**Hand-over: power module for a 1U rack server**

The customer builds 1U servers and wants a 720 W redundant power module, 100,000 a year. Two sit side by side and share the load. A technician must change either one with one hand and no tools while the server runs, without disturbing the outputs.

**Bay (fixed).** Inside it the module is 76 ±0.3 mm wide and 40 ±0.3 mm high, and reaches at most 348 mm behind its face. The backplane socket takes a 1.6 mm card edge, 51 mm wide, with 19 contact pairs at 2.54 mm pitch and a key 1.27 mm right of centre. The card's mid-plane is 5.8 mm above the module's underside, and its end is 344 mm behind the face. The bay's left wall has a retaining slot, 15.5 to 26 mm behind the face and 24 to 29 mm up; nothing may enter it by more than 2.5 mm.

**Power.** 100-240 V AC through an IEC 60320 C14 inlet on the face. Outputs are 12 V at 59 A and 5 V standby at up to 4 A, at most 720 W together. Outputs hold for 15 ms after a mains break at 75% load. Efficiency is at least 90% at 230 V, full load. IEC 62368-1 applies, with 6.4 mm creepage from mains to outputs. A status lamp shows on the face.

**Air.** Drawn from inside the server at up to 50 °C and blown out at the face, at most 20 K warmer.

**Handling.** Under 1.5 kg. In service, nothing but the cord stands more than 18 mm in front of the face. The cord must come out before the grip can be used. The grip takes a 100 N pull; the release needs no more than 20 N.

**Cost.** Factory cost aim: 60 US dollars.

**Maker.** A power-supply builder with its own press shop. Its dies can't pierce holes across a sloping surface.

**Design reasoning**

## What the bay and the load ask for

Positions are x to the right from the centreline, y back from the face and z up from the underside, in mm.

- **Mains current:** at 100 V I allow 85 W of loss, so (720 + 85) / 100 = 8.1 A; I rate the input at 9 A. The inlet is rated 10 A, but a C14's pins may reach only 70 °C and the air around it is at 65. Their temperature is to be tested; if too high, the customer must be asked for a hotter-rated type.
- **Air:** I aim for a 15 K rise, not 20. 85 / (1.09 × 1005 × 15) = 5.2 l/s.
- **Pull:** 100 N along the module, 50 N at each side of the grip.

The face has to hold an inlet and a fan. Side by side they just fit: the inlet's body ends 0.7 from the fan's frame. Air enters at the card end, passes along the heat sinks and leaves through the fan.

## Choices weighed

| Question | Taken | Rejected | Why it loses |
|---|---|---|---|
| Fan | 40 × 28 | 38 mm, between a full steel floor and roof | At equal speed it gives (38/40)³ = 86% of the flow and 90% of the pressure, and it is a less common size |
| Grip | Folding U | Fixed loop | 18 less a 3.6 bar leaves 14 for fingers, and the loop crosses the plug |
| Catch | Separate spring leaf | Tongue cut from the case wall | Bent as far, the 1.0 wall sees 11 × 71 / (15.2 × 0.8² / 6) × 1.0 / 0.8 = 600 MPa, too much for soft sheet steel |
| 12 V rectifying | Transistors, 10 W for the four on the output sink | Diodes | 59 A × 0.5 V = 30 W out of an 80 W loss budget |
| Case thickness | Base 1.0, face and covers 0.8 | 1.5 throughout | (45,000 × 0.5 + 37,000 × 0.7) mm³ of steel adds 0.38 kg, making 1.74 kg |
| Case type | Pressed tray and covers | Extruded aluminium sleeve | Every opening is machined, which the cost aim won't bear |

## A 40 mm fan in a 40 mm bay

The fan is as tall as the module, so no steel can pass over or under it. The floor and front cover are cut away there, and a 0.125 polyester film closes each opening. Height becomes 40 + 2 × 0.125 = 40.25. The limit of 40.3 allows films of 0.15 at most.

The fan gives 13.2 l/s in free air. The grille's 21 openings total about 880 mm², 55% of the fan's square. It stays flat because the dies can't pierce a slope. At the rear, 14 slots give about 900 mm².

## Where the heat goes

The power packages lose 14 + 10.5 + 4 + 8 + 10 = 46.5 W. They sit on four finned sinks along the right side. Three sinks are identical, 50 long with 9 mm fins. The mains rectifier puts 14 W into one package and stands last in the airflow, so its sink has 15 mm fins.

Air would rather take the open left side. A plastic baffle in front of the bulk capacitor blocks 44 mm of the width there and sends more air through the rectifier's fins. I estimate that sink at 95 °C in the worst case, still to be tested.

## Keeping the outputs up

A 470 µF and a 180 µF capacitor store the reserve. Falling from 390 to 320 V they give ½ × 650 µF × (390² − 320²) = 16.2 J. At 540 W output and 92% efficiency that lasts 27.5 ms.

The 470 µF alone would last 20 ms, but only about 14 when it is 20% low and the break comes at the ripple's valley. The pair then lasts 14 × 650 / 470 = 19.4, and 0.8 × 19.4 = 15.5 once wear has taken another 20%. A single 560 µF can would drop to 13.3 when worn, and its extra length would crowd the board screw behind it. The second can lies beyond that screw, where the board is free.

Standby has its own converter card, live whenever mains is present. Blocking transistors on both outputs are to keep a dead module off the shared supply; they aren't in the model yet.

The main transformer's pin rows are 32 apart. The path from pin to core to pin is 2 × 4.2 = 8.4 before solder pads take their share. The power packages are fully moulded, and polyester liners separate the board from the steel.

## Latching in and pulling out

**Catch.** A stainless leaf on the left wall carries a barb that stands 2 out, with a ramp behind and a square edge in front. That edge sits at y = 16, which leaves 0.5 play in the bay's slot. A thumb pushes a red tab towards the fan and the barb draws in 3. The slot in the face ends the travel.

**Grip.** The handle turns on two rivets 9 in front of the face. Folded, its bar lies below the plug. Raised, it leaves 25 between bar and face. On the way up the bar sweeps through the plug's place, so the cord must come out first. Past the pivots each arm runs on into a heel, which meets the face at 90° and ends the swing with the bar still across the inlet. Without the heels the handle would swing on to 148°, against the latch tab, and a cord could go in beneath it. Wave washers press with 17 N each and keep the handle where it is left.

With the pull at mid-span and the ends taken as hinged, the bar sees 100 × 71 / 4 = 1,775 N·mm, near 115 MPa. Die-cast A380 yields near 160. Each pivot rivet sees 50 × 1.5 = 75 N·mm at its 2.2 neck, about 72 MPa. The ear sees about 75 MPa at its hole. A pull tilted 20° upward also presses the heels on the face, 4 above the pivots, with 34 × 18 / 4 = 153 N. Each rivet then takes (94 + 153) / 2 = 124 N, which means about 180 MPa at its neck and 185 at the ear's hole. DX51D has no guaranteed yield, so one above that must be agreed with the steel's supplier.

**Card edge.** The base walls run on as two wings to y = 346, 2 past the card, so the card doesn't take the knock when the module is set down on its end.

## Pieces at 100,000 a year

| Piece | Material | Process | What it asks of the shape |
|---|---|---|---|
| Base | Galvanised steel DX51D, 1.0 | Progressive die | Inside radius 1.0, reliefs at flanges |
| Face, two covers | Same steel, 0.8 | Progressive die | Collars that give 1.8 of thread |
| Latch leaf | Stainless spring steel 301, 0.8 | Progressive die | Radius 3.2, as the strip is hard |
| Handle | Aluminium A380, painted | Die casting, drilled pivots | 1.5° draft from a middle parting, which steps to the front edge over the heels |
| Tab; baffle | PC-ABS V0; PC V0 | Injection moulding | Even walls, draft |
| Rivets | Steel C10C | Cold heading, peened | Plain turned form |
| Films, liners, labels | Polyester | Steel-rule die | Flat blanks, few folds |
| Transformer pads | EPDM rubber | Steel-rule die | Plain rectangles |
| Heat sinks | Aluminium 6063-T6 | Extrude, saw, tap | Fins along the airflow |
| Boards | FR-4 | Etched, soldered | Heavy copper on the main board |

The fan, inlet, lamp, power packages, wound parts, capacitors, thermal switch, clips, standoffs and screws are bought.

## Order of assembly

1. Press standoffs and earth stud into the base.
2. Screw the fan to the face, stick on its films, and screw the face into the base.
3. Rivet in the latch leaf; snap in inlet and lamp.
4. Rivet the handle between the ears with its washers; press on the tab; fasten the earth lead.
5. Lay in the liner, then screw down the finished main board.
6. Stick on the clips, lay the fan and lamp leads in them, and plug in these and the mains leads.
7. Fit the main cover with its liner and baffle, then the front cover.

## Check against the brief

| Target | Verdict |
|---|---|
| Width 76 ±0.3 | Met: 76.0. The pivot rivets stand 0.5 proud each side, in front of the bay |
| Height 40 ±0.3 | To be tested: 40.25 nominal over the films. Only 0.05 is left for the tolerance of the fan's frame, so the fan's maker must agree to 40.05 at most, and fan height needs incoming inspection |
| Depth 348 | Met: 346 |
| Card edge and key | Met: 51 × 1.6, end at 344, mid-plane at 5.8, key at 1.27 right; 20 places less the key leave 19 pairs |
| Retaining slot | Met: barb 2.0 deep, 2.5 allowed |
| Projection of 18 in service | Met only with the handle folded: 14.5. Fully up, it keeps the cord out. Left part up against the underside of a slim plug, it stands about 21 out, a miss that stays open until a spring is added to fold the handle |
| Mass 1.5 kg | Not shown yet: 1.36 kg reckoned, but the model lacks the boards' small parts, copper and solder. These must be added up against the 0.14 left |
| C14 inlet, lamp, no tools | Met, except that the inlet's pin temperature is to be tested |
| Cord out first | Met: a plug in the inlet stops the bar on its way up. At 90° the heels end the swing with the bar 16 to 24 up, across the way of a plug that reaches from 7 to 23.5 |
| Outputs; load sharing; one-handed live swap | To be tested once the blocking transistors are in |
| 15 ms hold | Met by calculation: 27.5 ms, or 19.4 with the capacitors 20% low and the break at the ripple's valley, and 15.5 when wear has taken a further 20%. That last margin hangs on the assumed 92% efficiency, to be measured |
| 90% efficiency | To be tested |
| 20 K rise with 50 °C inlet | To be tested in the filled case |
| IEC 62368-1; 6.4 creepage | To be tested on the finished boards |
| 100 N pull | Met by calculation for a centred, level pull; off-centre, and tilted up against the heels, to be tested |
| Release 20 N | To be tested: about 11 N estimated |
| Cost 60 dollars | Not costed. Pressed case parts, a stock fan size and three identical sinks serve it; the parts list must be priced before release |

**Still open:**
- At 4 A and 50 °C the standby card depends on the fan idling while the server is off. A thermal switch on the card opens at 105 °C and stops its converter, so that a stalled fan costs the 5 V and not a fire. That it trips in time is to be tested with the fan stalled; if it doesn't, it must open at a lower temperature. Whether the 5 V may be lost this way is a question for the customer.
- The rear standoffs stand only 4 from the floor's end. Whether they hold there without bulging its edge is to be tested; if not, they must move forward with the board's holes.

## A handle that bars the cord, a reserve that outlasts wear, a card that needs its fan

The model that follows has the heels, the second capacitor and the thermal switch. Release waits for the changes and tests named above, the stalled fan among them.

design.py (build123d, millimetres) builds the pieces and their assembly, and ends with product, the parts list, where each made piece names the folder of its shop programs. Its other words: bodies: what moves as one, the first standing still; joins: how the copies of a body hold; joints: a tree, each at 0 in the pose drawn; holds_by: the pair that keeps a setting, or hand, or load; flexible: thin and springy; stops: copies that meet at the end of a range; cables: drawn only; order: each copy with the way it comes from, and how far; show: about six seconds of the product at work; set: formed after fitting; part_of: the larger machine; limbs: a latch, tab or flap that bends as part of its piece; yearly: how many are made in a year; spec: the ratings, loads, sizes and flows of such a product; tools: tool points with their payload. Part 1 of 2:

FILE: design.py
"""720 W hot-swap server power module. x across, y from the face toward the card edge, z up."""
from math import cos, radians, sin, tan

from build123d import *


# Case
WIDTH, HEIGHT, LENGTH, CASE_END = 76, 40, 346, 335
BASE_T, BASE_R, SHEET_T, SHEET_R = 1.0, 1.0, 0.8, 0.65
INSIDE, ROOF = WIDTH / 2 - BASE_T, HEIGHT - SHEET_T
SEAM_Y, WALL_TOP, WALL_FOOT, WING_TOP, SKIRT_Z = 65.5, 30, 2.4, 20.5, 20
LIP_HALF, LIP_RUN, LIP_LAP = 26, 2, 4
SLOTS, SLOT_PITCH, SLOT_W, SLOT_IN, SLOT_Z, SCREEN_Z = 14, 5, 3, 4, 18.5, 16
TOP_SCREWS = [(-32.8, 51.5), (-9.9, 4.4)]
FACE_SCREWS, FACE_FLANGE = [(9, 9.5), (9, 30.5)], 14.5
COVER_SCREWS = [(70, 25), (178, 25), (329, 25)]
HOOD_SCREW, HOOD_SKIRT_Y, HOOD_SKIRT_Z = (44, 33), 36.5, 28  # the front cover's skirt, inside the right wall
M3, M3_CLEAR, COLLAR_H, SINK_D, SINK_HOLE = 3, 3.2, 1.0, 5.4, 4.3
FILM_T, LABEL_T, LINER_T, LINER_R = 0.125, 0.1, 0.25, 0.5
FILM_X, FILM_Y, FILM_DIP, FILM_LAP = -4.5, 31, 30, 3  # a film over the fan and one under it, their rear edges tucked into the case
LINER_SIDE, LINER_TOP, LINER_LEAN, LINER_FRONT, LINER_END = 35.9, 38.4, 1, 73, 326  # its walls run between the first and last cover screws
RATING, BARCODE = (0, 166, 60, 106), (18.2, 94.5, 24, 35.5)  # centre x and y, width, length
BADGE, STICKER = (-1.8, 106, 15, 11), (-25, 102, 11, 18)

# Face
FAN_X, FAN_Z, FAN, FAN_DEPTH, FAN_HOLES, FAN_HUB = 16, HEIGHT / 2 + FILM_T, 40, 28, 32, 22  # 40 mm fan seat
GRID_PITCH, GRID_BAR, GRID_REACH, HUB_BACK = 7.4, 1.2, 18.1, 1  # the grille is flat, as the shop's die can't pierce across the slope of an emboss
INLET_X, INLET_Z, INLET_CUT, INLET_RIM = -18.4, 15.4, (27.5, 20), 2
RECESS, RECESS_DEPTH, PIN_PITCH, EARTH_OFF, LIVE_PIN, EARTH_PIN = (24.25, 16.3), 17, 14, 4, 12, 15  # IEC 60320 C14
INLET_PINS = [(PIN_PITCH / 2, EARTH_OFF / 2), (-PIN_PITCH / 2, EARTH_OFF / 2), (0, -EARTH_OFF / 2)]
LIVE_TAIL, EARTH_TAIL = 25, 27
LAMP_X, SPARE_X, LAMP_Z, LAMP_HOLE, HOLDER_BACK = -17.6, -10.5, 31.6, 4.6, 2.6
GATE_LEFT, GATE_RIGHT, GATE_Z = -34.7, -20.8, 37

# Handle
PIVOT_Y, PIVOT_Z, EAR_R = -9, 20, 5.5
ARM_T, HANDLE_DEPTH, BAR_T, BAR_Z, WASHER_GAP = 2, 8, 3.6, 0.3, 0.5
ARM_OUT = INSIDE - WASHER_GAP
HEEL = -PIVOT_Y - 0.01  # the arms run on past the pivots and meet the face when the handle is up
PIVOT_HOLE, SHOULDER_D, TAIL_D, RIVET_D, RIVET_PLAY, RIVET_SINK, PEEN_H = 3.2, 3, 2.2, 2, 0.1, 3.3, 0.5
PIVOT_HEAD, WASHER_D, WASHER_T, WASHER_FREE = 4.6, 8, 0.2, 0.8

# Latch
LEAF_T, LEAF_R, LEAF_LOW, LEAF_TOP, LEAF_FRONT, LEAF_ROOT, LEAF_END = 0.8, 3.2, 19, 34.2, 12, 50, 63
LEAF_RIVETS, LEAF_PRELOAD, RIB_END = [(59, 23), (59, 30)], 2, 30  # preload in degrees
BARB_Y, BARB_END, BARB_OUT, BARB_LAND, BARB_FOLD, BARB_TOP = 16, 24, 2, 1, 60, 30.5
TOOTH, TOOTH_Y = 0.3, -6.4  # a tooth on each edge of the tongue bites into the tab
TONGUE_LEFT, TONGUE_RIGHT, TONGUE_Z, TONGUE_DROP = -33.2, -26.4, 38.2, 1.4
TAB_LEFT, TAB_RIGHT, TAB_BACK, TAB_HEEL, TAB_NOSE = -34.4, -24.9, -3.7, -9.3, -14.5
TAB_Z, TAB_H, TAB_WALL, TAB_SLOPE = 36, 4.5, 1.15, 5.2

# Boards
PCB_T, STANDOFF_H, STANDOFF_D, BOARD_HALF, BOARD_FRONT = 1.6, 5, 4.2, 35.5, 37
DECK = STANDOFF_H + PCB_T
EDGE_HALF, EDGE_END, EDGE_PITCH, KEY_W = 25.5, 344, 2.54, 1.8
KEY_X = EDGE_PITCH / 2
BOARD_SCREWS = [(side * 31.3, y) for y in (42, 178, 331) for side in (-1, 1)]
EARTH_POST = (-12, 31.5)
CARD_H, HEADER_PITCH, HEADER_OUT, HEADER_UP = 30, 2.54, 2.1, 4
PFC_CARD, CONTROL_CARD, STANDBY_CARD = (-1.5, 126, 40), (-33, 226, 100), (-3.5, 226, 56)  # back x, front y, length
PFC_HEADER, CONTROL_HEADER = (146, range(15)), (288.5, range(22))  # middle y, pins fitted
BUS_HEADER, STANDBY_HEADER = (233, (0, 3, 4)), (274, range(5))
PFC_PINS = "PGND RECT_N VREF HEAT PGND BOP G1 G2 G3 OVP VSENSE PGND VP HOT_LED OK_LED"  # what each header pin carries
BUS_PINS, STANDBY_PINS = "BUS PGND VP", "VB GND GND RAW5 RAW5"
CUTOUT, CUTOUT_T, CUTOUT_AT = (10, 16), 4.5, (12, 20)  # thermal switch on the mains side of the standby card, its leads go on through the card
CONTROL_PINS = "DD DC DB DA CT_IN GND VB SB5 SRA SRB BULK_OK VO NTC VS PSON A0 PWOK SHARE SDA SCL +12V GND"
MAINS_PLUG, MAINS_PLUG_H = (-15, 44), 11
FAN_PLUG, LAMP_PLUG, PLUG_H, PLUG_DEPTH = (-43, 27), (-43, 15.5), 4.8, 6.3  # pin 1, on the control card
SINK_X, SPINE, FINS, FIN_T, FIN_PITCH, FIN_L = 21, 5, 7, 1.4, 4.8, 9
SINK_L, SINK_FEET, FOOT_TAP, DEVICE_PITCH, DEVICE_Z, SINK_YS = 50, 24, 6, 12, 17.5, (148, 208, 299)
RECTIFIER_X, RECTIFIER_Y, RECTIFIER_SINK_L, RECTIFIER_FIN_L, RECTIFIER_FEET = 15, 98, 44, 15, 37
DEVICE_OFFSETS = [(k - 1.5) * DEVICE_PITCH for k in range(4)]
DEVICE_YS = [y + offset for y in SINK_YS for offset in DEVICE_OFFSETS]
FOOT_SCREWS = [(x + SPINE / 2, y + side * feet / 2) for x, y, feet in ((RECTIFIER_X, RECTIFIER_Y, RECTIFIER_FEET), *[(SINK_X, y, SINK_FEET) for y in SINK_YS]) for side in (-1, 1)]
BAFFLE, BAFFLE_W, BAFFLE_H, BAFFLE_STEP, BAFFLE_T, BAFFLE_FOOT = (-7, 123.5), 44, 27, (3, 17.5), 1.2, 10  # turns the air into the boost and rectifier sinks
DEVICE_TAB, RECTIFIER_TAB, LEAD_X = 2.7, 3.6, -2.6
FET_LEADS = [(LEAD_X, 2.54), (-7.4, 0), (LEAD_X, -2.54)]  # TO-220F, the drain formed forward for creepage
RECTIFIER_LEADS = [(LEAD_X, y) for y in (12.5, 2.5, -5, -12.5)]
FILTER_CHOKES, BOOST_CHOKE, RESONANT_CHOKE, OUTPUT_CHOKE = [(-16, 76.5), (-16, 105.5)], (4, 192.5), (7, 220), (3.5, 296)
FILTER_LEADS, BOOST_LEADS = [(7.5, -5), (7.5, 5), (-7.5, 5), (-7.5, -5)], [(-5, -10), (5, -10), (5, 10), (-5, 10)]
RESONANT_LEADS = [(0, -6), (0, 6)]
OUTPUT_LEADS = [(x, y) for y in (-9, 9) for x in (-4, 0, 4)]
BULK, BULK_D, BULK_L, BULK_LEADS = (-19, 150), 30, 45, [(5, 25), (-5, 25)]
RESERVE, RESERVE_D, RESERVE_L, RESERVE_LEADS = (-16.5, 199.5), 22, 35, [(5, 20), (-5, 20)]  # clear of the board screw between the two cans
CLIP_YS, CLIP_Z, CLIP_W, CLIP_H, CLIP_L, CLIP_T = (80, 114, 192), 32.5, 5, 7.5, 12, 0.8  # hold the fan and lamp leads on the left wall
TRANSFORMER, CORE_H, LEAD_ROWS = (17, 254), 31, 32  # the rows of pins stand clear of the core for creepage
TRANSFORMER_LEADS = [(x, -LEAD_ROWS / 2) for x in (-10, 0)] + [(x, LEAD_ROWS / 2) for x in (-13.5, -9.5, -5.5, 0, 4, 9, 13)]
PAD, BOARD_PAD_T, CORE_PAD_T = (24, 18), 4, 1.5  # cushion the transformer between floor and cover
LEAD_D, LEAD_HOLE, LEAD_THROUGH = 1.6, 1.8, PCB_T + 1

UP, DOWN = (Align.CENTER, Align.CENTER, Align.MIN), (Align.CENTER, Align.CENTER, Align.MAX)


def rounded(*corners, plane=Plane.XY):
    """A polygon; a corner's third number is its radius."""
    with BuildSketch(plane) as shape:
        Polygon(*[corner[:2] for corner in corners], align=None)
        for x, y, radius in (corner for corner in corners if len(corner) == 3):
            fillet(shape.vertices().sort_by_distance((x, y, 0))[0], radius)
    return shape.sketch


def bent(plane, thickness, radius, *middle):
    """The section of bent sheet along a middle line, with this inside radius."""
    points, skins = [Vector(point) for point in middle], {1: [], -1: []}
    ways = [(end - start).normalized() for start, end in zip(points, points[1:])]
    for point, before, after in zip(points, ways[:1] + ways, ways + ways[-1:]):
        for side, skin in skins.items():
            x, y, _ = point + Vector(0, 0, side).cross(before + after) * thickness / 2 / (1 + before.dot(after))
            inside = side * before.cross(after).Z > 0
            skin.append((x, y) if before == after else (x, y, radius if inside else radius + thickness))
    return rounded(*skins[-1], *skins[1][::-1], plane=plane)


def turned(*profile):
    """Revolves a profile of (radius, z) about z."""
    revolve(rounded(*profile, plane=Plane.XZ), Axis.Z)


def on_walls(places, x=WIDTH / 2, sides=(-1, 1)):
    """Places (y, z) on the side walls, z pointing outward."""
    return [Location((side * x, y, z), (0, side * 90, 0)) for side in sides for y, z in places]


def on_face(x, z, y=0):
    return Location((x, y, z), (90, 0, 0))


def countersink(places, d=SINK_D, hole=SINK_HOLE, depth=BASE_T):
    with Locations(*places):
        CounterSinkHole(hole / 2, d / 2, depth, 90)


def tapped_collars(places, thickness):
    with Locations(*places):
        Cylinder((M3 + thickness) / 2, thickness + COLLAR_H, align=DOWN)
        Hole(M3 / 2, thickness + COLLAR_H)


FAN_SCREWS = [on_face(FAN_X + u * FAN_HOLES / 2, FAN_Z + v * FAN_HOLES / 2) for u in (-1, 1) for v in (-1, 1)]


def make_base():
    wall, nose, (tab_x, tab_y) = INSIDE + BASE_T / 2, PIVOT_Y - EAR_R, TOP_SCREWS[0]
    with BuildPart() as base:
        extrude(bent(Plane.XZ, BASE_T, BASE_R, (-wall, HEIGHT), (-wall, BASE_T / 2), (wall, BASE_T / 2), (wall, HEIGHT)), LENGTH, both=True)
        side = rounded((1, 0), (CASE_END, 0), (CASE_END, WALL_FOOT), (LENGTH, WALL_FOOT, 1.5), (LENGTH, WING_TOP, 1.5),
                       (CASE_END, WING_TOP, 0.5), (CASE_END, WALL_TOP, 1), (SEAM_Y, WALL_TOP, 1), (SEAM_Y, HEIGHT, 0.5), (0, HEIGHT, 0.5),
                       (0, PIVOT_Z + EAR_R, 0.5), (nose, PIVOT_Z + EAR_R, EAR_R - 0.2), (nose, PIVOT_Z - EAR_R, EAR_R - 0.2), (0, PIVOT_Z - EAR_R, 0.5),
                       (0, WALL_FOOT), (1, WALL_FOOT), plane=Plane.YZ)
        extrude(side, WIDTH, both=True, mode=Mode.INTERSECT)
        with BuildSketch():  # the fan is as high as the case, so the floor is cut away under it
            with Locations((FILM_X + FAN, 0)):
                RectangleRounded(2 * FAN, 2 * FILM_Y, 1)
        extrude(amount=WALL_FOOT, mode=Mode.SUBTRACT)
        with BuildSketch(Plane.YZ):  # relief for the screw tab, window for the barb
            with Locations((tab_y, HEIGHT)):
                RectangleRounded(14, 7, 0.7)
            with Locations(((BARB_Y + BARB_END) / 2, BARB_TOP - 3)):
                RectangleRounded(BARB_END - BARB_Y + 1.4, 5, 0.5)
        extrude(amount=-WIDTH, mode=Mode.SUBTRACT)
        shelf = ROOF - BASE_T / 2
        extrude(bent(Plane.XZ.offset(-tab_y), BASE_T, BASE_R, (-wall, 36), (-wall, shelf), (tab_x + 4, shelf)), 5.5, both=True)
        tapped_collars([(tab_x, tab_y, ROOF)], BASE_T)
        countersink(on_walls(FACE_SCREWS + COVER_SCREWS) + on_walls([HOOD_SCREW], sides=[1]))
        countersink(on_walls(LEAF_RIVETS, sides=[-1]), RIVET_SINK, RIVET_D + RIVET_PLAY)
        with Locations(*on_walls([(PIVOT_Y, PIVOT_Z)])):
            Hole((TAIL_D + RIVET_PLAY) / 2, BASE_T)
        with Locations(*BOARD_SCREWS):
            Hole(STANDOFF_D / 2, BASE_T)
        with Locations(EARTH_POST):
            Hole(M3 / 2, BASE_T)
    return base.part


def grille():
    """The 21 openings, about the fan's axis."""
    cell, near, far = GRID_PITCH - GRID_BAR, (GRID_PITCH + GRID_BAR) / 2, (3 * GRID_PITCH + GRID_BAR) / 2
    corner = rounded((near, far, 0.5), (far - 1, far, 0.5), (12.9, 14.2, 0.5), (far - 1.2, GRID_REACH, 0.5), (near, GRID_REACH, 0.5))
    with BuildSketch() as openings:
        with GridLocations(GRID_PITCH, GRID_PITCH, 3, 3):
            RectangleRounded(cell, cell, 0.5)
        with PolarLocations((far + GRID_REACH) / 2, 4):
            RectangleRounded(GRID_REACH - far, cell, 0.5)
        with PolarLocations(0, 4):
            add(corner)
        mirror(about=Plane.YZ)
    return openings.sketch


def make_face():
    side, skin, flat = INSIDE - SHEET_T / 2, SHEET_T / 2, INSIDE - SHEET_T - SHEET_R
    (tab_x, tab_y), foot, shoulder, relief = TOP_SCREWS[1], 3.6, 38.7, 37.1
    left, right = tab_x - 5.5, tab_x + 4.5
    with BuildPart() as face:
        extrude(bent(Plane.XY, SHEET_T, SHEET_R, (-side, FACE_FLANGE), (-side, skin), (side, skin), (side, FACE_FLANGE)), HEIGHT)
        front = rounded((-flat, 0, 0.5), (flat, 0, 0.5), (flat, foot), (INSIDE, foot), (INSIDE, shoulder), (flat, shoulder), (flat, HEIGHT, 0.5),
                        (right + 1.2, HEIGHT, 0.5), (right + 1.2, relief, 0.5), (left - 1.2, relief, 0.5), (left - 1.2, ROOF, 0.5),
                        (GATE_RIGHT, ROOF, 0.5), (GATE_RIGHT, GATE_Z, 0.3), (GATE_LEFT, GATE_Z, 0.4), (GATE_LEFT, shoulder, 0.4),
                        (-INSIDE, shoulder), (-INSIDE, foot), (-flat, foot), plane=Plane.XZ)
        extrude(front, FACE_FLANGE, both=True, mode=Mode.INTERSECT)
        extrude(bent(Plane.YZ.offset(left), SHEET_T, SHEET_R, (skin, 36), (skin, ROOF - skin), (tab_y + 4, ROOF - skin)), right - left)
        with BuildSketch(Plane.XZ):
            with Locations((FAN_X, FAN_Z)):
                add(grille())
            with Locations((INLET_X, INLET_Z)):
                RectangleRounded(*INLET_CUT, 0.5)
            with Locations((LAMP_X, LAMP_Z), (SPARE_X, LAMP_Z)):
                Circle(LAMP_HOLE / 2)
        extrude(amount=-SHEET_T, mode=Mode.SUBTRACT)
        countersink(FAN_SCREWS)
        tapped_collars(on_walls(FACE_SCREWS, INSIDE) + [Location((tab_x, tab_y, ROOF))], SHEET_T)
    return face.part


def make_main_cover():
    side, top, flat = INSIDE - SHEET_T / 2, HEIGHT - SHEET_T / 2, INSIDE - SHEET_T - SHEET_R
    back, skirt_end = CASE_END - SHEET_T / 2, CASE_END - 1.6
    with BuildPart() as cover:
        extrude(bent(Plane.XZ.offset(-SEAM_Y), SHEET_T, SHEET_R, (-side, SKIRT_Z), (-side, top), (side, top), (side, SKIRT_Z)), SEAM_Y - skirt_end)
        lip = [(SEAM_Y - LIP_RUN - LIP_LAP, top - SHEET_T), (SEAM_Y - LIP_RUN + 0.1, top - SHEET_T), (SEAM_Y - 0.5, top), (SEAM_Y, top)]
        extrude(bent(Plane.YZ, SHEET_T, SHEET_R, *lip), LIP_HALF, both=True)
        extrude(bent(Plane.YZ, SHEET_T, SHEET_R, (skirt_end, top), (back, top), (back, SCREEN_Z)), flat, both=True)
        with BuildSketch(Plane.XZ.offset(-CASE_END)):  # the screen widens to close the corners
            with Locations((0, (SCREEN_Z + ROOF - 1.4) / 2)):
                RectangleRounded(2 * INSIDE - 0.4, ROOF - 1.4 - SCREEN_Z, 0.5)
        extrude(amount=SHEET_T)
        with BuildSketch(Plane.XZ.offset(-CASE_END)):
            with Locations((0, HEIGHT)), GridLocations(SLOT_PITCH, 0, SLOTS, 1):
                SlotOverall(2 * (HEIGHT - SLOT_Z), SLOT_W, rotation=90)
        extrude(amount=SHEET_T + SHEET_R, mode=Mode.SUBTRACT)
        with BuildSketch(Plane.XY.offset(ROOF)):
            with Locations((0, CASE_END)), GridLocations(SLOT_PITCH, 0, SLOTS, 1):
                SlotOverall(2 * SLOT_IN, SLOT_W, rotation=90)
        extrude(amount=SHEET_T, mode=Mode.SUBTRACT)
        tapped_collars(on_walls(COVER_SCREWS, INSIDE), SHEET_T)
    return cover.part


def make_front_cover():
    half, end, notch, flat = INSIDE - 0.2, SEAM_Y - 0.3, LIP_HALF + 0.3, INSIDE - SHEET_T - SHEET_R
    side, top, step = INSIDE - SHEET_T / 2, HEIGHT - SHEET_T / 2, SEAM_Y - LIP_RUN
    plan = rounded((-half, 0, 0.8), (FILM_X, 0, 1.2), (FILM_X, FILM_Y, 0.5), (flat, FILM_Y, 0.5), (flat, end), (notch, end, 0.5), (notch, step, 0.5),
                   (-notch, step, 0.5), (-notch, end, 0.5), (-half, end, 0.5), plane=Plane.XY.offset(ROOF))
    with BuildPart() as cover:
        extrude(plan, SHEET_T)
        extrude(bent(Plane.XZ.offset(-HOOD_SKIRT_Y), SHEET_T, SHEET_R, (flat - 1, top), (side, top), (side, HOOD_SKIRT_Z)), HOOD_SKIRT_Y - end)
        countersink([(x, y, HEIGHT) for x, y in TOP_SCREWS])
        tapped_collars(on_walls([HOOD_SCREW], INSIDE, [1]), SHEET_T)
    return cover.part

def make_latch_leaf():
    pad, blade, fold = LEAF_T / 2 - INSIDE, LEAF_T / 2 + SHEET_T - INSIDE, radians(BARB_FOLD)
    root, fork, low = [(pad, LEAF_END), (pad, LEAF_ROOT + 3), (blade, LEAF_ROOT + 0.8)], BARB_END + 1.5, TONGUE_Z - TONGUE_DROP
    neck, tip, knee = blade + LEAF_R + LEAF_T / 2, TAB_NOSE + 1.8, BARB_TOP - (LEAF_R + LEAF_T / 2) * tan(fold / 2)
    tooth = lambda x, side: [(x, TOOTH_Y), (x + side * TOOTH, TOOTH_Y), (x, TOOTH_Y - 1.5)]
    plan = rounded((neck, LEAF_FRONT), (neck, LEAF_FRONT - 1.2), (TONGUE_LEFT, LEAF_FRONT - 3), *tooth(TONGUE_LEFT, -1), (TONGUE_LEFT, tip + 4.5), (TONGUE_LEFT + 4.5, tip),
                   (TONGUE_RIGHT, tip), *tooth(TONGUE_RIGHT, 1)[::-1], (TONGUE_RIGHT, LEAF_FRONT))
    # the barb is a flange that stands edge-on to the bay's wall: square in front, a ramp behind
    flange = Plane((blade, 0, knee), x_dir=(0, 1, 0), z_dir=(cos(fold), 0, -sin(fold)))
    start, reach = BARB_TOP - knee, (blade + WIDTH / 2 + BARB_OUT - LEAF_T / 2 * cos(fold)) / sin(fold)
    barb = rounded((BARB_Y, -start), (BARB_Y, -reach), (BARB_Y + BARB_LAND, -reach, 1), (BARB_END, -start - 0.1), (BARB_END, -start), plane=flange)
    with BuildPart() as leaf:
        extrude(bent(Plane.YZ, LEAF_T, LEAF_R, (LEAF_FRONT, TONGUE_Z), (-0.5, TONGUE_Z), (-3.2, low), (tip, low)), WIDTH, both=True)
        extrude(plan, HEIGHT, both=True, mode=Mode.INTERSECT)
        extrude(bent(Plane.XZ.offset(-LEAF_FRONT), LEAF_T, LEAF_R, (blade, BARB_TOP), (blade, TONGUE_Z), (TONGUE_RIGHT, TONGUE_Z)), LEAF_FRONT - RIB_END)
        extrude(bent(Plane.XY.offset(LEAF_LOW), LEAF_T, LEAF_R, *root, (blade, fork)), LEAF_TOP - LEAF_LOW)
        end = flange.from_local_coords((0, -start - 0.1))
        extrude(bent(Plane.XZ.offset(-BARB_Y), LEAF_T, LEAF_R, (blade, LEAF_TOP), (blade, knee), (end.X, end.Z)), BARB_Y - BARB_END)
        extrude(barb, LEAF_T / 2, both=True)
        with Locations(*on_walls(LEAF_RIVETS, INSIDE, [-1])):
            Hole((RIVET_D + RIVET_PLAY) / 2, LEAF_T)
    return leaf.part

def make_latch_tab():
    middle, grip, floor = (TAB_LEFT + TAB_RIGHT) / 2, 0.03, TAB_WALL - TAB_H / 2
    tongue = TONGUE_Z - TONGUE_DROP - TAB_Z
    with BuildPart() as tab:
        with BuildSketch(Plane.XZ.offset(-TAB_BACK)):
            with Locations((middle, 0)):
                RectangleRounded(TAB_RIGHT - TAB_LEFT, TAB_H, 0.5)
        extrude(amount=TAB_BACK - TAB_NOSE, taper=0.6)
        plan = rounded((TAB_LEFT, 0), (TAB_LEFT, TAB_HEEL), (TAB_LEFT + TAB_SLOPE, TAB_NOSE, 1.5), (TAB_RIGHT, TAB_NOSE, 2), (TAB_RIGHT, 0))
        extrude(plan, TAB_H, both=True, mode=Mode.INTERSECT)
        with Locations(*[(TAB_LEFT + step - 0.4, TAB_HEEL - step - 0.4) for step in (0.9, 1.9, 2.9, 3.9)]):  # grooves between the thumb ribs
            Cylinder(0.75, TAB_H, mode=Mode.SUBTRACT)
        end, roof = TAB_NOSE + 1.5, tongue + LEAF_T / 2 - grip
        with BuildSketch(Plane.XZ.offset(-end)) as seat:  # the pocket tapers onto the tongue, which lies on a rib
            with Locations(((TONGUE_LEFT + TONGUE_RIGHT) / 2, roof)):
                Rectangle(TONGUE_RIGHT - TONGUE_LEFT - 2 * grip, roof - floor, align=(Align.CENTER, Align.MAX))
            with Locations((middle, roof - LEAF_T + 2 * grip)):
                Rectangle(1.6, TAB_H, align=(Align.CENTER, Align.MAX), mode=Mode.SUBTRACT)
        pocket = extrude(seat.sketch, end - TAB_BACK, taper=-0.5, mode=Mode.PRIVATE)
        add(pocket & extrude(offset(plan, -1.1, mode=Mode.PRIVATE), TAB_H, both=True, mode=Mode.PRIVATE), mode=Mode.SUBTRACT)
    return tab.part


def make_handle(drilled=True):
    inner, bottom, top = ARM_OUT - ARM_T, BAR_Z - PIVOT_Z, HANDLE_DEPTH / 2
    tilt = tan(radians(1.5))
    half = [(inner, HEEL + 1), (inner, bottom + BAR_T, 1.2), (ARM_OUT, HEEL + 1), (ARM_OUT, bottom + 11.5, 6), (WIDTH / 2 - 0.2, bottom + 7.6, 5), (WIDTH / 2 - 0.2, bottom, 6.2)]
    right = half[1::-1] + half[2:]
    with BuildPart() as handle:
        extrude(rounded(*right, *[(-x, *rest) for x, *rest in right[::-1]], plane=Plane.XZ), HANDLE_DEPTH / 2)
        draft(handle.faces() - handle.faces().filter_by(Axis.Y), Plane.XZ, 1.5)
        fillet(handle.edges().group_by(Axis.Y)[0], 0.7)
        mirror(about=Plane.XZ)
        # the heels are highest at their front edge, which meets the face at 90 degrees
        extrude(rounded((top + 1, 2), (top + 1, HEEL + 2), (-top - 1, HEEL + 2), (-top - 1, HEEL + tilt), (0, HEEL - top * tilt, 2), plane=Plane.YZ),
                WIDTH, both=True, mode=Mode.SUBTRACT)
        if drilled:
            with Locations(*[Location((side * inner, 0, 0), (0, -side * 90, 0)) for side in (-1, 1)]):
                Hole(PIVOT_HOLE / 2, ARM_T + 1)
                Cone(PIVOT_HOLE / 2, PIVOT_HEAD / 2, (PIVOT_HEAD - PIVOT_HOLE) / 2, align=DOWN, mode=Mode.SUBTRACT)
    return handle.part


def make_pivot_rivet(tail=None):
    """z = 0 is the ear's inner face; with a tail length, the rivet before it is peened, tapered to find the washer and the ear."""
    grip, r = ARM_T + WASHER_GAP, TAIL_D / 2
    end = [(r, BASE_T + tail - 0.6), (r - 0.3, BASE_T + tail), (0, BASE_T + tail)] if tail else [(r, BASE_T), (1.7, BASE_T), (1.7, BASE_T + PEEN_H, 0.3), (0, BASE_T + PEEN_H)]
    with BuildPart() as rivet:
        turned((0, -grip - 0.2), (PIVOT_HEAD / 2, -grip - 0.2), (PIVOT_HEAD / 2, -grip), (SHOULDER_D / 2, (PIVOT_HEAD - SHOULDER_D) / 2 - grip),
               (SHOULDER_D / 2, -0.1), (SHOULDER_D / 2 - 0.1, 0), (r, 0), *end)
    return rivet.part


def make_wave_washer():
    """At its free height, which is more than the gap between the ear, at z = 0, and the handle's arm."""
    bow = WASHER_FREE - WASHER_T
    radius = (WASHER_D ** 2 / 4 + bow ** 2) / (2 * bow)
    with BuildPart() as washer:
        with BuildSketch(Plane.XZ):
            with Locations((0, -radius)):
                Circle(radius)
                Circle(radius - WASHER_T, mode=Mode.SUBTRACT)
        extrude(amount=WASHER_D, both=True)
        Cylinder(WASHER_D / 2, 4 * WASHER_FREE, mode=Mode.INTERSECT)
        Hole(M3_CLEAR / 2, WASHER_FREE)
    return washer.part


def make_leaf_rivet(tail=None):
    """Flush with the wall at z = 0; with a tail length, the rivet before it is peened."""
    grip, r = BASE_T + LEAF_T, RIVET_D / 2
    end = [(r, -grip - tail), (0, -grip - tail)] if tail else [(r, -grip), (1.6, -grip), (1.6, -grip - 0.6, 0.3), (0, -grip - 0.6)]
    with BuildPart() as rivet:
        turned((0, 0), (RIVET_SINK / 2, 0), (r, r - RIVET_SINK / 2), *end)
    return rivet.part


def make_foil(width, length, thickness=LABEL_T):
    with BuildPart() as foil:
        with BuildSketch():
            RectangleRounded(width, length, 1)
        extrude(amount=thickness)
    return foil.part


def make_fan_film():
    """Stuck on the fan, which lies below z = 0; its tail dips into the case."""
    half, top, fold, end = (INSIDE - FILM_X) / 2, FILM_T / 2, SHEET_T + FAN_DEPTH + 0.2, FILM_Y + FILM_LAP
    right = [(half, SHEET_T, 1), (half, fold - 2), (half - 1.5, fold - 0.5), (half - 1.5, end + 1)]
    with BuildPart() as film:
        extrude(bent(Plane.YZ, FILM_T, LINER_R, (0, top), (fold, top), (end, top - (end - fold) * tan(radians(FILM_DIP)))), half, both=True)
        extrude(rounded(*right, *[(-x, *rest) for x, *rest in right[::-1]]), HEIGHT, both=True, mode=Mode.INTERSECT)
    return film.part


def make_cover_liner():
    return make_foil(2 * BOARD_HALF - 1, CASE_END - SEAM_Y - 10, LINER_T)


def on_liner(y, z):
    """A place on the inner face of the liner's left wall."""
    return Location((LINER_T - LINER_SIDE + (z - BASE_T - LINER_T / 2) * tan(radians(LINER_LEAN)), y, z), (0, LINER_LEAN, 0))


def make_liner():
    """Its walls are folded past square and spring in against the board and the fins, so the cover's skirts pass their edges with 0.9 to spare."""
    side, floor, start = LINER_SIDE - LINER_T / 2, BASE_T + LINER_T / 2, BOARD_FRONT - 1
    edge = side - (LINER_TOP - floor) * tan(radians(LINER_LEAN))
    with BuildPart() as liner:
        extrude(bent(Plane.XZ.offset(-start), LINER_T, LINER_R, (-edge, LINER_TOP), (-side, floor), (side, floor), (edge, LINER_TOP)), start - LINER_END)
        with Locations((-INSIDE, 0), (INSIDE, 0)):
            Box(2 * (INSIDE - LINER_SIDE + 1), 2 * LINER_FRONT, HEIGHT, align=UP, mode=Mode.SUBTRACT)
        with BuildSketch(Plane.YZ):
            with Locations((COVER_SCREWS[1][0], HEIGHT)):
                SlotOverall(2 * (HEIGHT - SKIRT_Z), 6, rotation=90)
        extrude(amount=WIDTH, both=True, mode=Mode.SUBTRACT)
        with Locations(*BOARD_SCREWS[:4]):
            Hole(STANDOFF_D / 2 + 0.3, 2 * BASE_T)
    return liner.part


def make_baffle():
    """A plate across the air's way, stepped over a film capacitor; its foot, at z = 0, is stuck to the roof."""
    half, (step, short) = BAFFLE_W / 2, BAFFLE_STEP
    with BuildPart() as baffle:
        with BuildSketch(Plane.XZ):
            Polygon((half, 0), (-half, 0), (-half, -BAFFLE_H), (step, -BAFFLE_H), (step, -short), (half, -short), align=None)
        extrude(amount=BAFFLE_FOOT, taper=0.6)
        extrude(rounded((-BAFFLE_T, -HEIGHT), (-BAFFLE_T, -BAFFLE_T, 0.5), (-BAFFLE_FOOT, 0.1 - BAFFLE_T), (-BAFFLE_FOOT, -HEIGHT), plane=Plane.YZ),
                BAFFLE_W, both=True, mode=Mode.SUBTRACT)
    return baffle.part


def make_clip():
    """Its foot sticks to a wall at x = 0."""
    w, h, skin = CLIP_W - CLIP_T / 2, CLIP_H / 2, CLIP_T / 2
    with BuildPart() as clip:
        extrude(bent(Plane.XZ, CLIP_T, 0.8, (skin, h + 1), (skin, -h), (w, -h), (w, h - 1), (w - 2, h)), CLIP_L / 2, both=True)
    return clip.part


def sink_section(fin):
    tips = [corner for k in range(FINS) for corner in ((SPINE, k * FIN_PITCH, 0.5), (SPINE + fin, k * FIN_PITCH, 0.5),
            (SPINE + fin, k * FIN_PITCH + FIN_T, 0.5), (SPINE, k * FIN_PITCH + FIN_T, 0.5))][1:-1]
    return rounded((0, 0, 0.5), *tips, (0, tips[-1][1], 0.5), plane=Plane.XZ)


def make_heat_sink(length=SINK_L, fin=FIN_L, feet=SINK_FEET, devices=DEVICE_OFFSETS):
    with BuildPart() as sink:
        extrude(sink_section(fin), length / 2, both=True)
        with Locations(*[Location((0, y, DEVICE_Z), (0, -90, 0)) for y in devices]):
            Hole(M3 / 2, SPINE + 1)
        with Locations((SPINE / 2, -feet / 2), (SPINE / 2, feet / 2)):
            Hole(M3 / 2, FOOT_TAP)
            Hole(1.25, FOOT_TAP + 1.5)
    return sink.part


def make_rectifier_sink():
    return make_heat_sink(RECTIFIER_SINK_L, RECTIFIER_FIN_L, RECTIFIER_FEET, [0])


def make_main_board():
    key = [(KEY_X + KEY_W / 2, EDGE_END, 0.8), (KEY_X + KEY_W / 2, CASE_END, 0.8), (KEY_X - KEY_W / 2, CASE_END, 0.8), (KEY_X - KEY_W / 2, EDGE_END, 0.8)]
    right = [(BOARD_HALF, BOARD_FRONT, 1), (BOARD_HALF, CASE_END, 1), (EDGE_HALF, CASE_END, 1), (EDGE_HALF, EDGE_END, 0.8)]
    with BuildPart() as board:  # the card edge fits a 2.54 mm socket of 2 x 20 ways, one of which is the key
        extrude(rounded(*right, *key, *[(-x, y, r) for x, y, r in right[::-1]]), PCB_T)
        with Locations(*BOARD_SCREWS, *FOOT_SCREWS):
            Hole(M3_CLEAR / 2, PCB_T)
        for places, leads in ((FILTER_CHOKES, FILTER_LEADS), ([BOOST_CHOKE], BOOST_LEADS), ([RESONANT_CHOKE], RESONANT_LEADS), ([OUTPUT_CHOKE], OUTPUT_LEADS),
                              ([BULK], BULK_LEADS), ([RESERVE], RESERVE_LEADS), ([TRANSFORMER], TRANSFORMER_LEADS)):
            with Locations(*places), Locations(*leads):
                Hole(LEAD_HOLE / 2, PCB_T)
    return board.part


def make_card(card):
    with BuildPart() as board:
        Box(card[2], CARD_H, PCB_T, align=(Align.CENTER, Align.MIN, Align.MIN))
    return board.part


def card_plane(card, facing):
    """Where an upright card stands; its parts look toward +x (1) or -x (-1)."""
    x, y, length = card
    return Plane((x, y + length / 2, DECK), x_dir=(0, facing, 0), z_dir=(facing, 0, 0))


def header_pins(header):
    return [(k - max(header[1]) / 2) * HEADER_PITCH for k in header[1]]


def header_place(card, header, facing):
    return Location((card[0] + facing * (PCB_T + HEADER_OUT), header[0], DECK), (0, 0, 90 - 90 * facing))


def make_header(header):  # its pins go on through both boards
    with BuildPart() as strip:
        Box(2.5, (max(header[1]) + 1) * HEADER_PITCH, 2.5, align=UP)
        for y in header_pins(header):
            extrude(bent(Plane.XZ.offset(-y), 0.6, 0.3, (0, 2), (0, HEADER_UP), (-HEADER_OUT, HEADER_UP)), 0.3, both=True)
    return strip.part


def make_device(leads, width=10, height=16, hole_up=12.6, tab=DEVICE_TAB):  # its leads go on through the board, and its back is greased
    """A fully moulded power package: its back at x = 0, its leads standing on z = 0."""
    foot = DEVICE_Z - hole_up
    with BuildPart() as device:
        side = rounded((0, foot), (-4.6, foot), (-4.6, DEVICE_Z - 3.4), (-tab, DEVICE_Z - 3.4), (-tab, foot + height), (0, foot + height), plane=Plane.XZ)
        extrude(side, width / 2, both=True)
        with Locations(Location((0, 0, DEVICE_Z), (0, 90, 0))):
            Hole(M3_CLEAR / 2, tab)
        for x, y in leads:
            with Locations((x, y)):
                Cone(1, 0.4, 0.6, align=UP)  # solder fillet
                Box(0.5, 1.2, foot if x == LEAD_X else 1, align=UP)
            if x != LEAD_X:
                extrude(bent(Plane.XZ.offset(-y), 0.5, 0.5, (x, 1), (x, 2.5), (LEAD_X, 2.5), (LEAD_X, foot)), 0.6, both=True)
    return device.part


def make_choke(d, thick, leads, turn=90):
    """A wound ring core, upright on its carrier."""
    with BuildPart() as choke:
        with BuildSketch(Plane.XZ.rotated((0, 0, turn))):
            with Locations((0, d / 2 + 1)):
                Circle(d / 2)
                Circle(d / 6, mode=Mode.SUBTRACT)
        extrude(amount=thick / 2, both=True)
        fillet(choke.edges().filter_by(GeomType.CIRCLE), d / 8)
        Box(*[2 * abs(reach) + 4 for reach in leads[0]], 1.5, align=UP)
        with Locations((0, 0, -LEAD_THROUGH)), Locations(*leads):
            Cylinder(LEAD_D / 2, d / 2 + LEAD_THROUGH, align=UP)
    return choke.part


def make_bulk_capacitor(d=BULK_D, length=BULK_L, leads=BULK_LEADS):
    with BuildPart() as can:
        with Locations((0, 0, d / 2)):
            Cylinder(d / 2, length, rotation=(90, 0, 0))
        fillet(can.edges().filter_by(GeomType.CIRCLE), 1.5)
        for x, y in leads:
            extrude(bent(Plane.YZ.offset(x), 0.8, 0.8, (y, -LEAD_THROUGH), (y, d / 2), (length / 2, d / 2)), 0.7, both=True)
    return can.part


def make_transformer():
    with BuildPart() as transformer:  # PQ32/30
        Box(32, LEAD_ROWS + 4, 2, align=UP)
        Box(32, 22, CORE_H, align=UP)
        with Locations((0, 0, 6)):
            Box(27, 22, 20.5, align=UP, mode=Mode.SUBTRACT)
            Cylinder(13, 20.5, align=UP)
        with Locations((0, 0, -LEAD_THROUGH)), Locations(*TRANSFORMER_LEADS):
            Cylinder(LEAD_D / 2, LEAD_THROUGH + 2, align=UP)
    return transformer.part


def make_fan_frame():
    """z = 0 is the outlet face."""
    with BuildPart() as frame:
        with BuildSketch(Plane.XY.offset(-4), Plane.XY.offset(-FAN_DEPTH)):
            RectangleRounded(FAN, FAN, 2.5)
        extrude(amount=4)
        chamfer(frame.edges().group_by(Axis.Z)[-1], 0.5)
        Cylinder(FAN / 2 - 0.2, FAN_DEPTH, align=DOWN)
        Hole(FAN / 2 - 1.2, FAN_DEPTH)
        with GridLocations(FAN_HOLES, FAN_HOLES, 2, 2):
            Cylinder(3.5, FAN_DEPTH, align=DOWN)
            Hole(1.7, FAN_DEPTH)
        with Locations((0, 0, -HUB_BACK)):
            Cylinder(FAN_HUB / 2, 3, align=DOWN)
            Cylinder(4, 17, align=DOWN)
            with PolarLocations(15, 4, 65):
                Box(9, 1.2, 3, align=DOWN)
        with Locations((-FAN / 2, 8, 0)):  # way out for the leads
            Box(8, 4.2, 3.2, mode=Mode.SUBTRACT)
    return frame.part


def make_fan_rotor():
    with BuildPart() as rotor:
        with Locations((0, 0, -16)), PolarLocations(13, 7):
            Box(12, 0.9, 19, rotation=(35, 0, 0))
        Cylinder(FAN / 2 - 1.7, FAN_DEPTH, align=DOWN, mode=Mode.INTERSECT)
        turned((4.05, -4.5), (FAN_HUB / 2, -4.5), (FAN_HUB / 2, 1 - FAN_DEPTH, 2), (0, 1 - FAN_DEPTH), (0, -18.05), (4.05, -18.05))
    return rotor.part


def make_inlet():
    """z = 0 is the panel's face."""
    (w, h), (cut_w, cut_h) = (size / 2 for size in RECESS), INLET_CUT
    with BuildPart() as inlet:
        with BuildSketch():
            RectangleRounded(31.3, 24.4, 1.3)
        extrude(amount=INLET_RIM)
        fillet(inlet.edges().group_by(Axis.Z)[-1], 0.6)
        with BuildSketch():
            RectangleRounded(cut_w - 0.1, cut_h - 0.1, 1)
        extrude(amount=-RECESS_DEPTH)
        barbs = [(cut_h / 2 + 0.5, -SHEET_T), (cut_h / 2 - 0.1, -6)]
        extrude(rounded(*barbs, *[(-y, z) for y, z in barbs[::-1]], plane=Plane.YZ), 4, both=True)
        recess = rounded((-w, h, 2.5), (-w, 4.8 - h, 1), (4.3 - w, -h, 1), (w - 4.3, -h, 1), (w, 4.8 - h, 1), (w, h, 2.5), plane=Plane.XY.offset(INLET_RIM))
        extrude(recess, RECESS_DEPTH, dir=(0, 0, -1), mode=Mode.SUBTRACT)
        with Locations(*[(x, y, -RECESS_DEPTH) for x, y in INLET_PINS]):
            Box(2, 4, INLET_RIM, align=UP, mode=Mode.SUBTRACT)
    return inlet.part


def make_inlet_pin(length, tail):
    with BuildPart() as pin:
        with Locations((0, 0, -tail)):
            Box(2, 4, tail + INLET_RIM - RECESS_DEPTH + length, align=UP)
        chamfer(pin.edges().group_by(Axis.Z)[-1], 0.6)
    return pin.part


def make_lamp_holder():
    r, lip = LAMP_HOLE / 2, -HOLDER_BACK - 1
    with BuildPart() as holder:
        turned((1.5, 0.6), (2, 1.2), (2.8, 1.2, 0.4), (2.8, 0), (r, 0), (r, -SHEET_T), (r + 0.3, -SHEET_T), (r, -HOLDER_BACK), (r, lip - 0.6),
               (1.9, lip - 0.6), (1.6, lip), (1.9, lip), (1.9, -HOLDER_BACK), (1.5, -HOLDER_BACK))
    return holder.part


def make_lamp():
    with BuildPart() as lamp:
        turned((0, 0), (1.9, 0), (1.9, 1), (1.5, 1), (1.5, 5.16, 1.45), (0, 5.16))
        Box(3, 0.5, 4, align=DOWN)
    return lamp.part


def cross_recess(z):
    with BuildSketch(Plane.XY.offset(z)) as mouth:
        Rectangle(3.4, 0.8)
        Rectangle(0.8, 3.4)
    with Locations((0, 0, z)):
        cone = Cone(0.6, 1.8, 1.6, align=DOWN, mode=Mode.PRIVATE)
    add(extrude(mouth.sketch, -1.6, mode=Mode.PRIVATE) & cone, mode=Mode.SUBTRACT)


def make_flat_screw(d, length):
    cone = (SINK_D - SINK_HOLE) / 2
    with BuildPart() as screw:
        turned((0, 0), (SINK_D / 2, 0), (SINK_HOLE / 2, -cone), (d / 2, -cone), (d / 2, 0.3 - length), (d / 2 - 0.3, -length), (0, -length))
        cross_recess(0)
    return screw.part

def make_pan_screw(length):
    with BuildPart() as screw:
        turned((0, 2.4), (2.8, 2.4, 1.3), (2.8, 0), (M3 / 2, 0), (M3 / 2, 0.35 - length), (M3 / 2 - 0.35, -length), (0, -length))
        cross_recess(2.4)
    return screw.part


def make_ring(outside, bore, height):
    with BuildPart() as ring:
        Cylinder(outside / 2, height, align=UP)
        if bore:
            Hole(bore / 2, height)
    return ring.part


def make_stud():
    with BuildPart() as stud:
        turned((0, 0), (M3 / 2, 0), (M3 / 2, 7.65), (M3 / 2 - 0.35, 8), (0, 8))
    return stud.part


def make_nut():
    with BuildPart() as nut:
        with BuildSketch():
            RegularPolygon(2.75, 6, major_radius=False)
            Circle(M3 / 2, mode=Mode.SUBTRACT)
        extrude(amount=2.4)
    return nut.part


def make_earth_lug():
    with BuildPart() as lug:
        add(make_ring(6, M3_CLEAR, 0.8))
        with Locations((-6.5, 0, 0)):
            Box(8, 3, 0.8, align=UP)
        with Locations((-8, 0, 1.6)):
            Cylinder(1.6, 5, rotation=(0, 90, 0))
    return lug.part


if __name__ == "__main__":
    case_screw, fan_screw, short_screw, long_screw = make_flat_screw(M3, 4), make_flat_screw(4, 10), make_pan_screw(6), make_pan_screw(8)
    standoff, wave_washer, pivot, rivet = make_ring(STANDOFF_D, M3, STANDOFF_H), make_wave_washer(), make_pivot_rivet(), make_leaf_rivet()
    sink, transistor, filter_choke, live_pin = make_heat_sink(), make_device(FET_LEADS), make_choke(24, 14, FILTER_LEADS, 0), make_inlet_pin(LIVE_PIN, LIVE_TAIL)
    fan, inlet = on_face(FAN_X, FAN_Z, SHEET_T), on_face(INLET_X, INLET_Z)
    devices, pivots = [Pos(SINK_X, y, DECK) for y in DEVICE_YS], on_walls([(PIVOT_Y, PIVOT_Z)], INSIDE)
    assembly = Compound(children=[
        Location() * make_base(),  # Base
        Location() * make_face(),  # Face
        Location() * make_main_cover(),  # Main cover
        Location() * make_front_cover(),  # Front cover
        *[place * case_screw for place in on_walls(FACE_SCREWS)],  # Case screw
        *[place * case_screw for place in on_walls(COVER_SCREWS)],  # Case screw
        *[Pos(x, y, HEIGHT) * Rot(0, 0, 20) * case_screw for x, y in TOP_SCREWS],  # Case screw
        on_walls([HOOD_SCREW], sides=[1])[0] * case_screw,  # Case screw

        *[Location(((INSIDE + FILM_X) / 2, 0, FAN_Z), (0, turn, 0)) * Pos(0, 0, FAN / 2) * make_fan_film() for turn in (0, 180)],  # Fan film
        Pos(*RATING[:2], HEIGHT) * make_foil(*RATING[2:]),  # Rating label
        Pos(*BARCODE[:2], HEIGHT) * make_foil(*BARCODE[2:]),  # Barcode label
        Pos(*BADGE[:2], HEIGHT) * make_foil(*BADGE[2:]),  # Efficiency label
        Pos(*STICKER[:2], HEIGHT) * make_foil(*STICKER[2:]),  # Test label
        Pos(0, PIVOT_Y, PIVOT_Z) * make_handle(),  # Handle
        *[place * pivot for place in pivots],  # Pivot rivet
        *[place * wave_washer for place in pivots],  # Wave washer
        Location() * make_latch_leaf(),  # Latch leaf
        *[place * rivet for place in on_walls(LEAF_RIVETS, sides=[-1])],  # Leaf rivet
        Pos(0, 0, TAB_Z) * make_latch_tab(),  # Latch tab
        fan * make_fan_frame(),  # Fan frame
        fan * make_fan_rotor(),  # Fan rotor
        fan * Pos(0, 0, -HUB_BACK) * make_ring(FAN_HUB - 0.5, 0, LABEL_T),  # Fan hub seal
        *[place * Rot(0, 0, 35) * fan_screw for place in FAN_SCREWS],  # Fan screw
        inlet * make_inlet(),  # Inlet
        *[inlet * Pos(*place) * live_pin for place in INLET_PINS[:2]],  # Inlet pin
        inlet * Pos(*INLET_PINS[2]) * make_inlet_pin(EARTH_PIN, EARTH_TAIL),  # Earth pin
        on_face(LAMP_X, LAMP_Z) * make_lamp_holder(),  # Lamp holder
        on_face(LAMP_X, LAMP_Z, HOLDER_BACK + 1) * make_lamp(),  # Lamp
        *[Pos(x, y) * standoff for x, y in BOARD_SCREWS],  # Standoff
        Pos(*EARTH_POST) * make_stud(),  # Earth stud
        *[Pos(*EARTH_POST, BASE_T + z) * make_ring(6, M3_CLEAR, 0.4) for z in (0, 1.2)],  # Toothed washer
        Pos(*EARTH_POST, BASE_T + 0.4) * make_earth_lug(),  # Earth lug
        Pos(*EARTH_POST, BASE_T + 1.6) * make_nut(),  # Earth nut
        Location() * make_liner(),  # Liner
        Pos(0, (SEAM_Y + CASE_END) / 2, ROOF - LINER_T) * make_cover_liner(),  # Cover liner
        Pos(*BAFFLE, ROOF - LINER_T) * make_baffle(),  # Air baffle
        *[on_liner(y, CLIP_Z) * make_clip() for y in CLIP_YS],  # Cable clip
        Pos(0, 0, STANDOFF_H) * make_main_board(),  # Main board
        *[Pos(x, y, DECK) * short_screw for x, y in BOARD_SCREWS],  # Board screw
        card_plane(PFC_CARD, 1).location * make_card(PFC_CARD),  # PFC board
        card_plane(CONTROL_CARD, 1).location * make_card(CONTROL_CARD),  # Control board
        card_plane(STANDBY_CARD, -1).location * make_card(STANDBY_CARD),  # Standby board
        card_plane(STANDBY_CARD, -1).location * Pos(*CUTOUT_AT, PCB_T) * make_foil(*CUTOUT, CUTOUT_T),  # Thermal switch
        header_place(PFC_CARD, PFC_HEADER, 1) * make_header(PFC_HEADER),  # PFC header
        header_place(CONTROL_CARD, CONTROL_HEADER, 1) * make_header(CONTROL_HEADER),  # Control header
        header_place(STANDBY_CARD, BUS_HEADER, -1) * make_header(BUS_HEADER),  # Bus header
        header_place(STANDBY_CARD, STANDBY_HEADER, -1) * make_header(STANDBY_HEADER),  # Standby header
        Pos(RECTIFIER_X, RECTIFIER_Y, DECK) * make_rectifier_sink(),  # Rectifier heat sink
        *[Pos(SINK_X, y, DECK) * sink for y in SINK_YS],  # Heat sink
        *[Location((x, y, STANDOFF_H), (180, 0, 0)) * short_screw for x, y in FOOT_SCREWS],  # Sink screw
        Pos(RECTIFIER_X, RECTIFIER_Y, DECK) * make_device(RECTIFIER_LEADS, 30, 20, 11, RECTIFIER_TAB),  # Mains rectifier
        *[place * transistor for place in devices[:3]],  # Boost transistor
        devices[3] * make_device(FET_LEADS[1:]),  # Boost diode
        *[place * transistor for place in devices[4:8]],  # Bridge transistor
        *[place * transistor for place in devices[8:]],  # Output transistor
        *[place * Location((-DEVICE_TAB, 0, DEVICE_Z), (0, -90, 0)) * long_screw for place in devices],  # Device screw
        Location((RECTIFIER_X - RECTIFIER_TAB, RECTIFIER_Y, DECK + DEVICE_Z), (0, -90, 0)) * long_screw,  # Device screw
        *[Pos(x, y, DECK) * filter_choke for x, y in FILTER_CHOKES],  # Filter choke
        Pos(*BOOST_CHOKE, DECK) * make_choke(30, 16, BOOST_LEADS),  # Boost choke
        Pos(*RESONANT_CHOKE, DECK) * make_choke(18, 9, RESONANT_LEADS),  # Resonant choke
        Pos(*OUTPUT_CHOKE, DECK) * make_choke(26, 15, OUTPUT_LEADS),  # Output choke
        Pos(*BULK, DECK) * make_bulk_capacitor(),  # Bulk capacitor
        Pos(*RESERVE, DECK) * make_bulk_capacitor(RESERVE_D, RESERVE_L, RESERVE_LEADS),  # Reserve capacitor
        Pos(*TRANSFORMER, DECK) * make_transformer(),  # Main transformer
        Pos(*TRANSFORMER, STANDOFF_H - BOARD_PAD_T) * make_foil(*PAD, BOARD_PAD_T),  # Board pad
        Pos(*TRANSFORMER, DECK + CORE_H) * make_foil(*PAD, CORE_PAD_T),  # Core pad
    ])


def copies(name, last, first=1):
    return [f"{name}-{k}" for k in range(first, last + 1)]


def made(folder, material, finish):
    return {"folder": folder, "material": material, "finish": finish}


def bought(name, finish, material, grams):
    return {"bought": name, "finish": finish, "material": material, "grams": grams}


def put(names, way, travel):
    return {"put": [names + "-1"] if isinstance(names, str) else names, "from": way, "travel": travel}


def lead(d, colour, *points):
    return {"d": d, "finish": colour + " plastic", "through": [["case", *point] for point in points]}


def mains_lead(k, colour):
    x, z = INLET_X + INLET_PINS[k][0], INLET_Z + INLET_PINS[k][1]
    plug = [MAINS_PLUG[0] - 7.9 * k, MAINS_PLUG[1], DECK + MAINS_PLUG_H]
    return lead(2.6, colour, ([x, LIVE_TAIL, z], BEHIND), ([(x + plug[0]) / 2, 38, 26], BEHIND), (plug, BELOW))


def fan_wire(k, colour):
    z = FAN_Z + 6.5 + k
    return lead(0.9, colour, ([FAN_X - 9.5, 1.3, z - 3], [-1, 0, 0.3]), ([FILM_X + 1, 1.6, z], LEFT), (FAN_EXIT, BEHIND))


def sleeved_lead(d, start, z, plug, ways):
    """Runs back through the clips to its socket at the front edge of the control card."""
    x = on_liner(0, CLIP_Z).position.X + CLIP_W / 2
    socket = card_plane(CONTROL_CARD, 1).from_local_coords((plug[0] - PLUG_DEPTH, plug[1] - (ways - 1), PCB_T + PLUG_H / 2))
    return lead(d, "black", (start, BEHIND), ([start[0] - 2, 36, z], BEHIND), *[([x, y, z], BEHIND) for y in (CLIP_YS[0] - CLIP_L / 2, CLIP_YS[-1] + CLIP_L / 2)], (list(socket), BEHIND))


def sink_group(name, sink, devices, screws):
    return {"group": name, "steps": [put([sink], ABOVE, 10), put(devices, LEFT, 10), put(screws, LEFT, 10)]}


ABOVE, BELOW, AHEAD, BEHIND, LEFT, RIGHT = [0, 0, 1], [0, 0, -1], [0, -1, 0], [0, 1, 0], [-1, 0, 0], [1, 0, 0]
FAN_EXIT = [FILM_X - 1, 5, FAN_Z + 8]
STEEL, PCB = ("galvanised steel DX51D", "zinc steel"), ("FR4", "green plastic")
FAN_UNIT, INLET_UNIT = "fan 40 x 28 12 V 12 W 28 CFM 700 Pa, ball bearings, PWM, ribbed frame, sleeved lead with plug", "IEC 60320 C14 snap-in inlet 250 V 10 A"
LABELS = ["Rating label-1", "Barcode label-1", "Efficiency label-1", "Test label-1"]
DEVICES = copies("Boost transistor", 3) + ["Boost diode-1"] + copies("Bridge transistor", 4) + copies("Output transistor", 4) + ["Mains rectifier-1"]
WOUND = copies("Filter choke", 2) + ["Boost choke-1", "Resonant choke-1", "Output choke-1", "Bulk capacitor-1", "Reserve capacitor-1", "Main transformer-1"]
SINKS = copies("Heat sink", 3) + ["Rectifier heat sink-1"]
HEADERS = {"PFC header-1": "PFC board-1", "Control header-1": "Control board-1", "Bus header-1": "Standby board-1", "Standby header-1": "Standby board-1"}
PIVOT, LATCH_ANGLE, HANDLE_RANGE = [0, PIVOT_Y, PIVOT_Z], 6.35, [-10.2, 90]

product = {
    "name": "720 W hot-swap server power module",
    "yearly": 100000,
    "part_of": "1U rack server",
    "pieces": {
        "Base": made("base", *STEEL),
        "Face": made("face", *STEEL),
        "Main cover": made("main_cover", *STEEL),
        "Front cover": made("front_cover", *STEEL),
        "Handle": made("handle", "aluminium A380", "#cfd2d2 paint"),
        "Pivot rivet": {**made("pivot_rivet", "cold-heading steel C10C", "nickel"), "set": True},
        "Leaf rivet": {**made("leaf_rivet", "cold-heading steel C10C", "zinc steel"), "set": True},
        "Latch leaf": {**made("latch_leaf", "stainless spring steel 301", "stainless steel"), "flexible": True},
        "Latch tab": made("latch_tab", "PC-ABS V0", "#a8434f plastic"),
        # films and liners are a flame-retardant grade of polyester
        "Fan film": {**made("fan_film", "PET", "#6f7884 plastic"), "flexible": True},
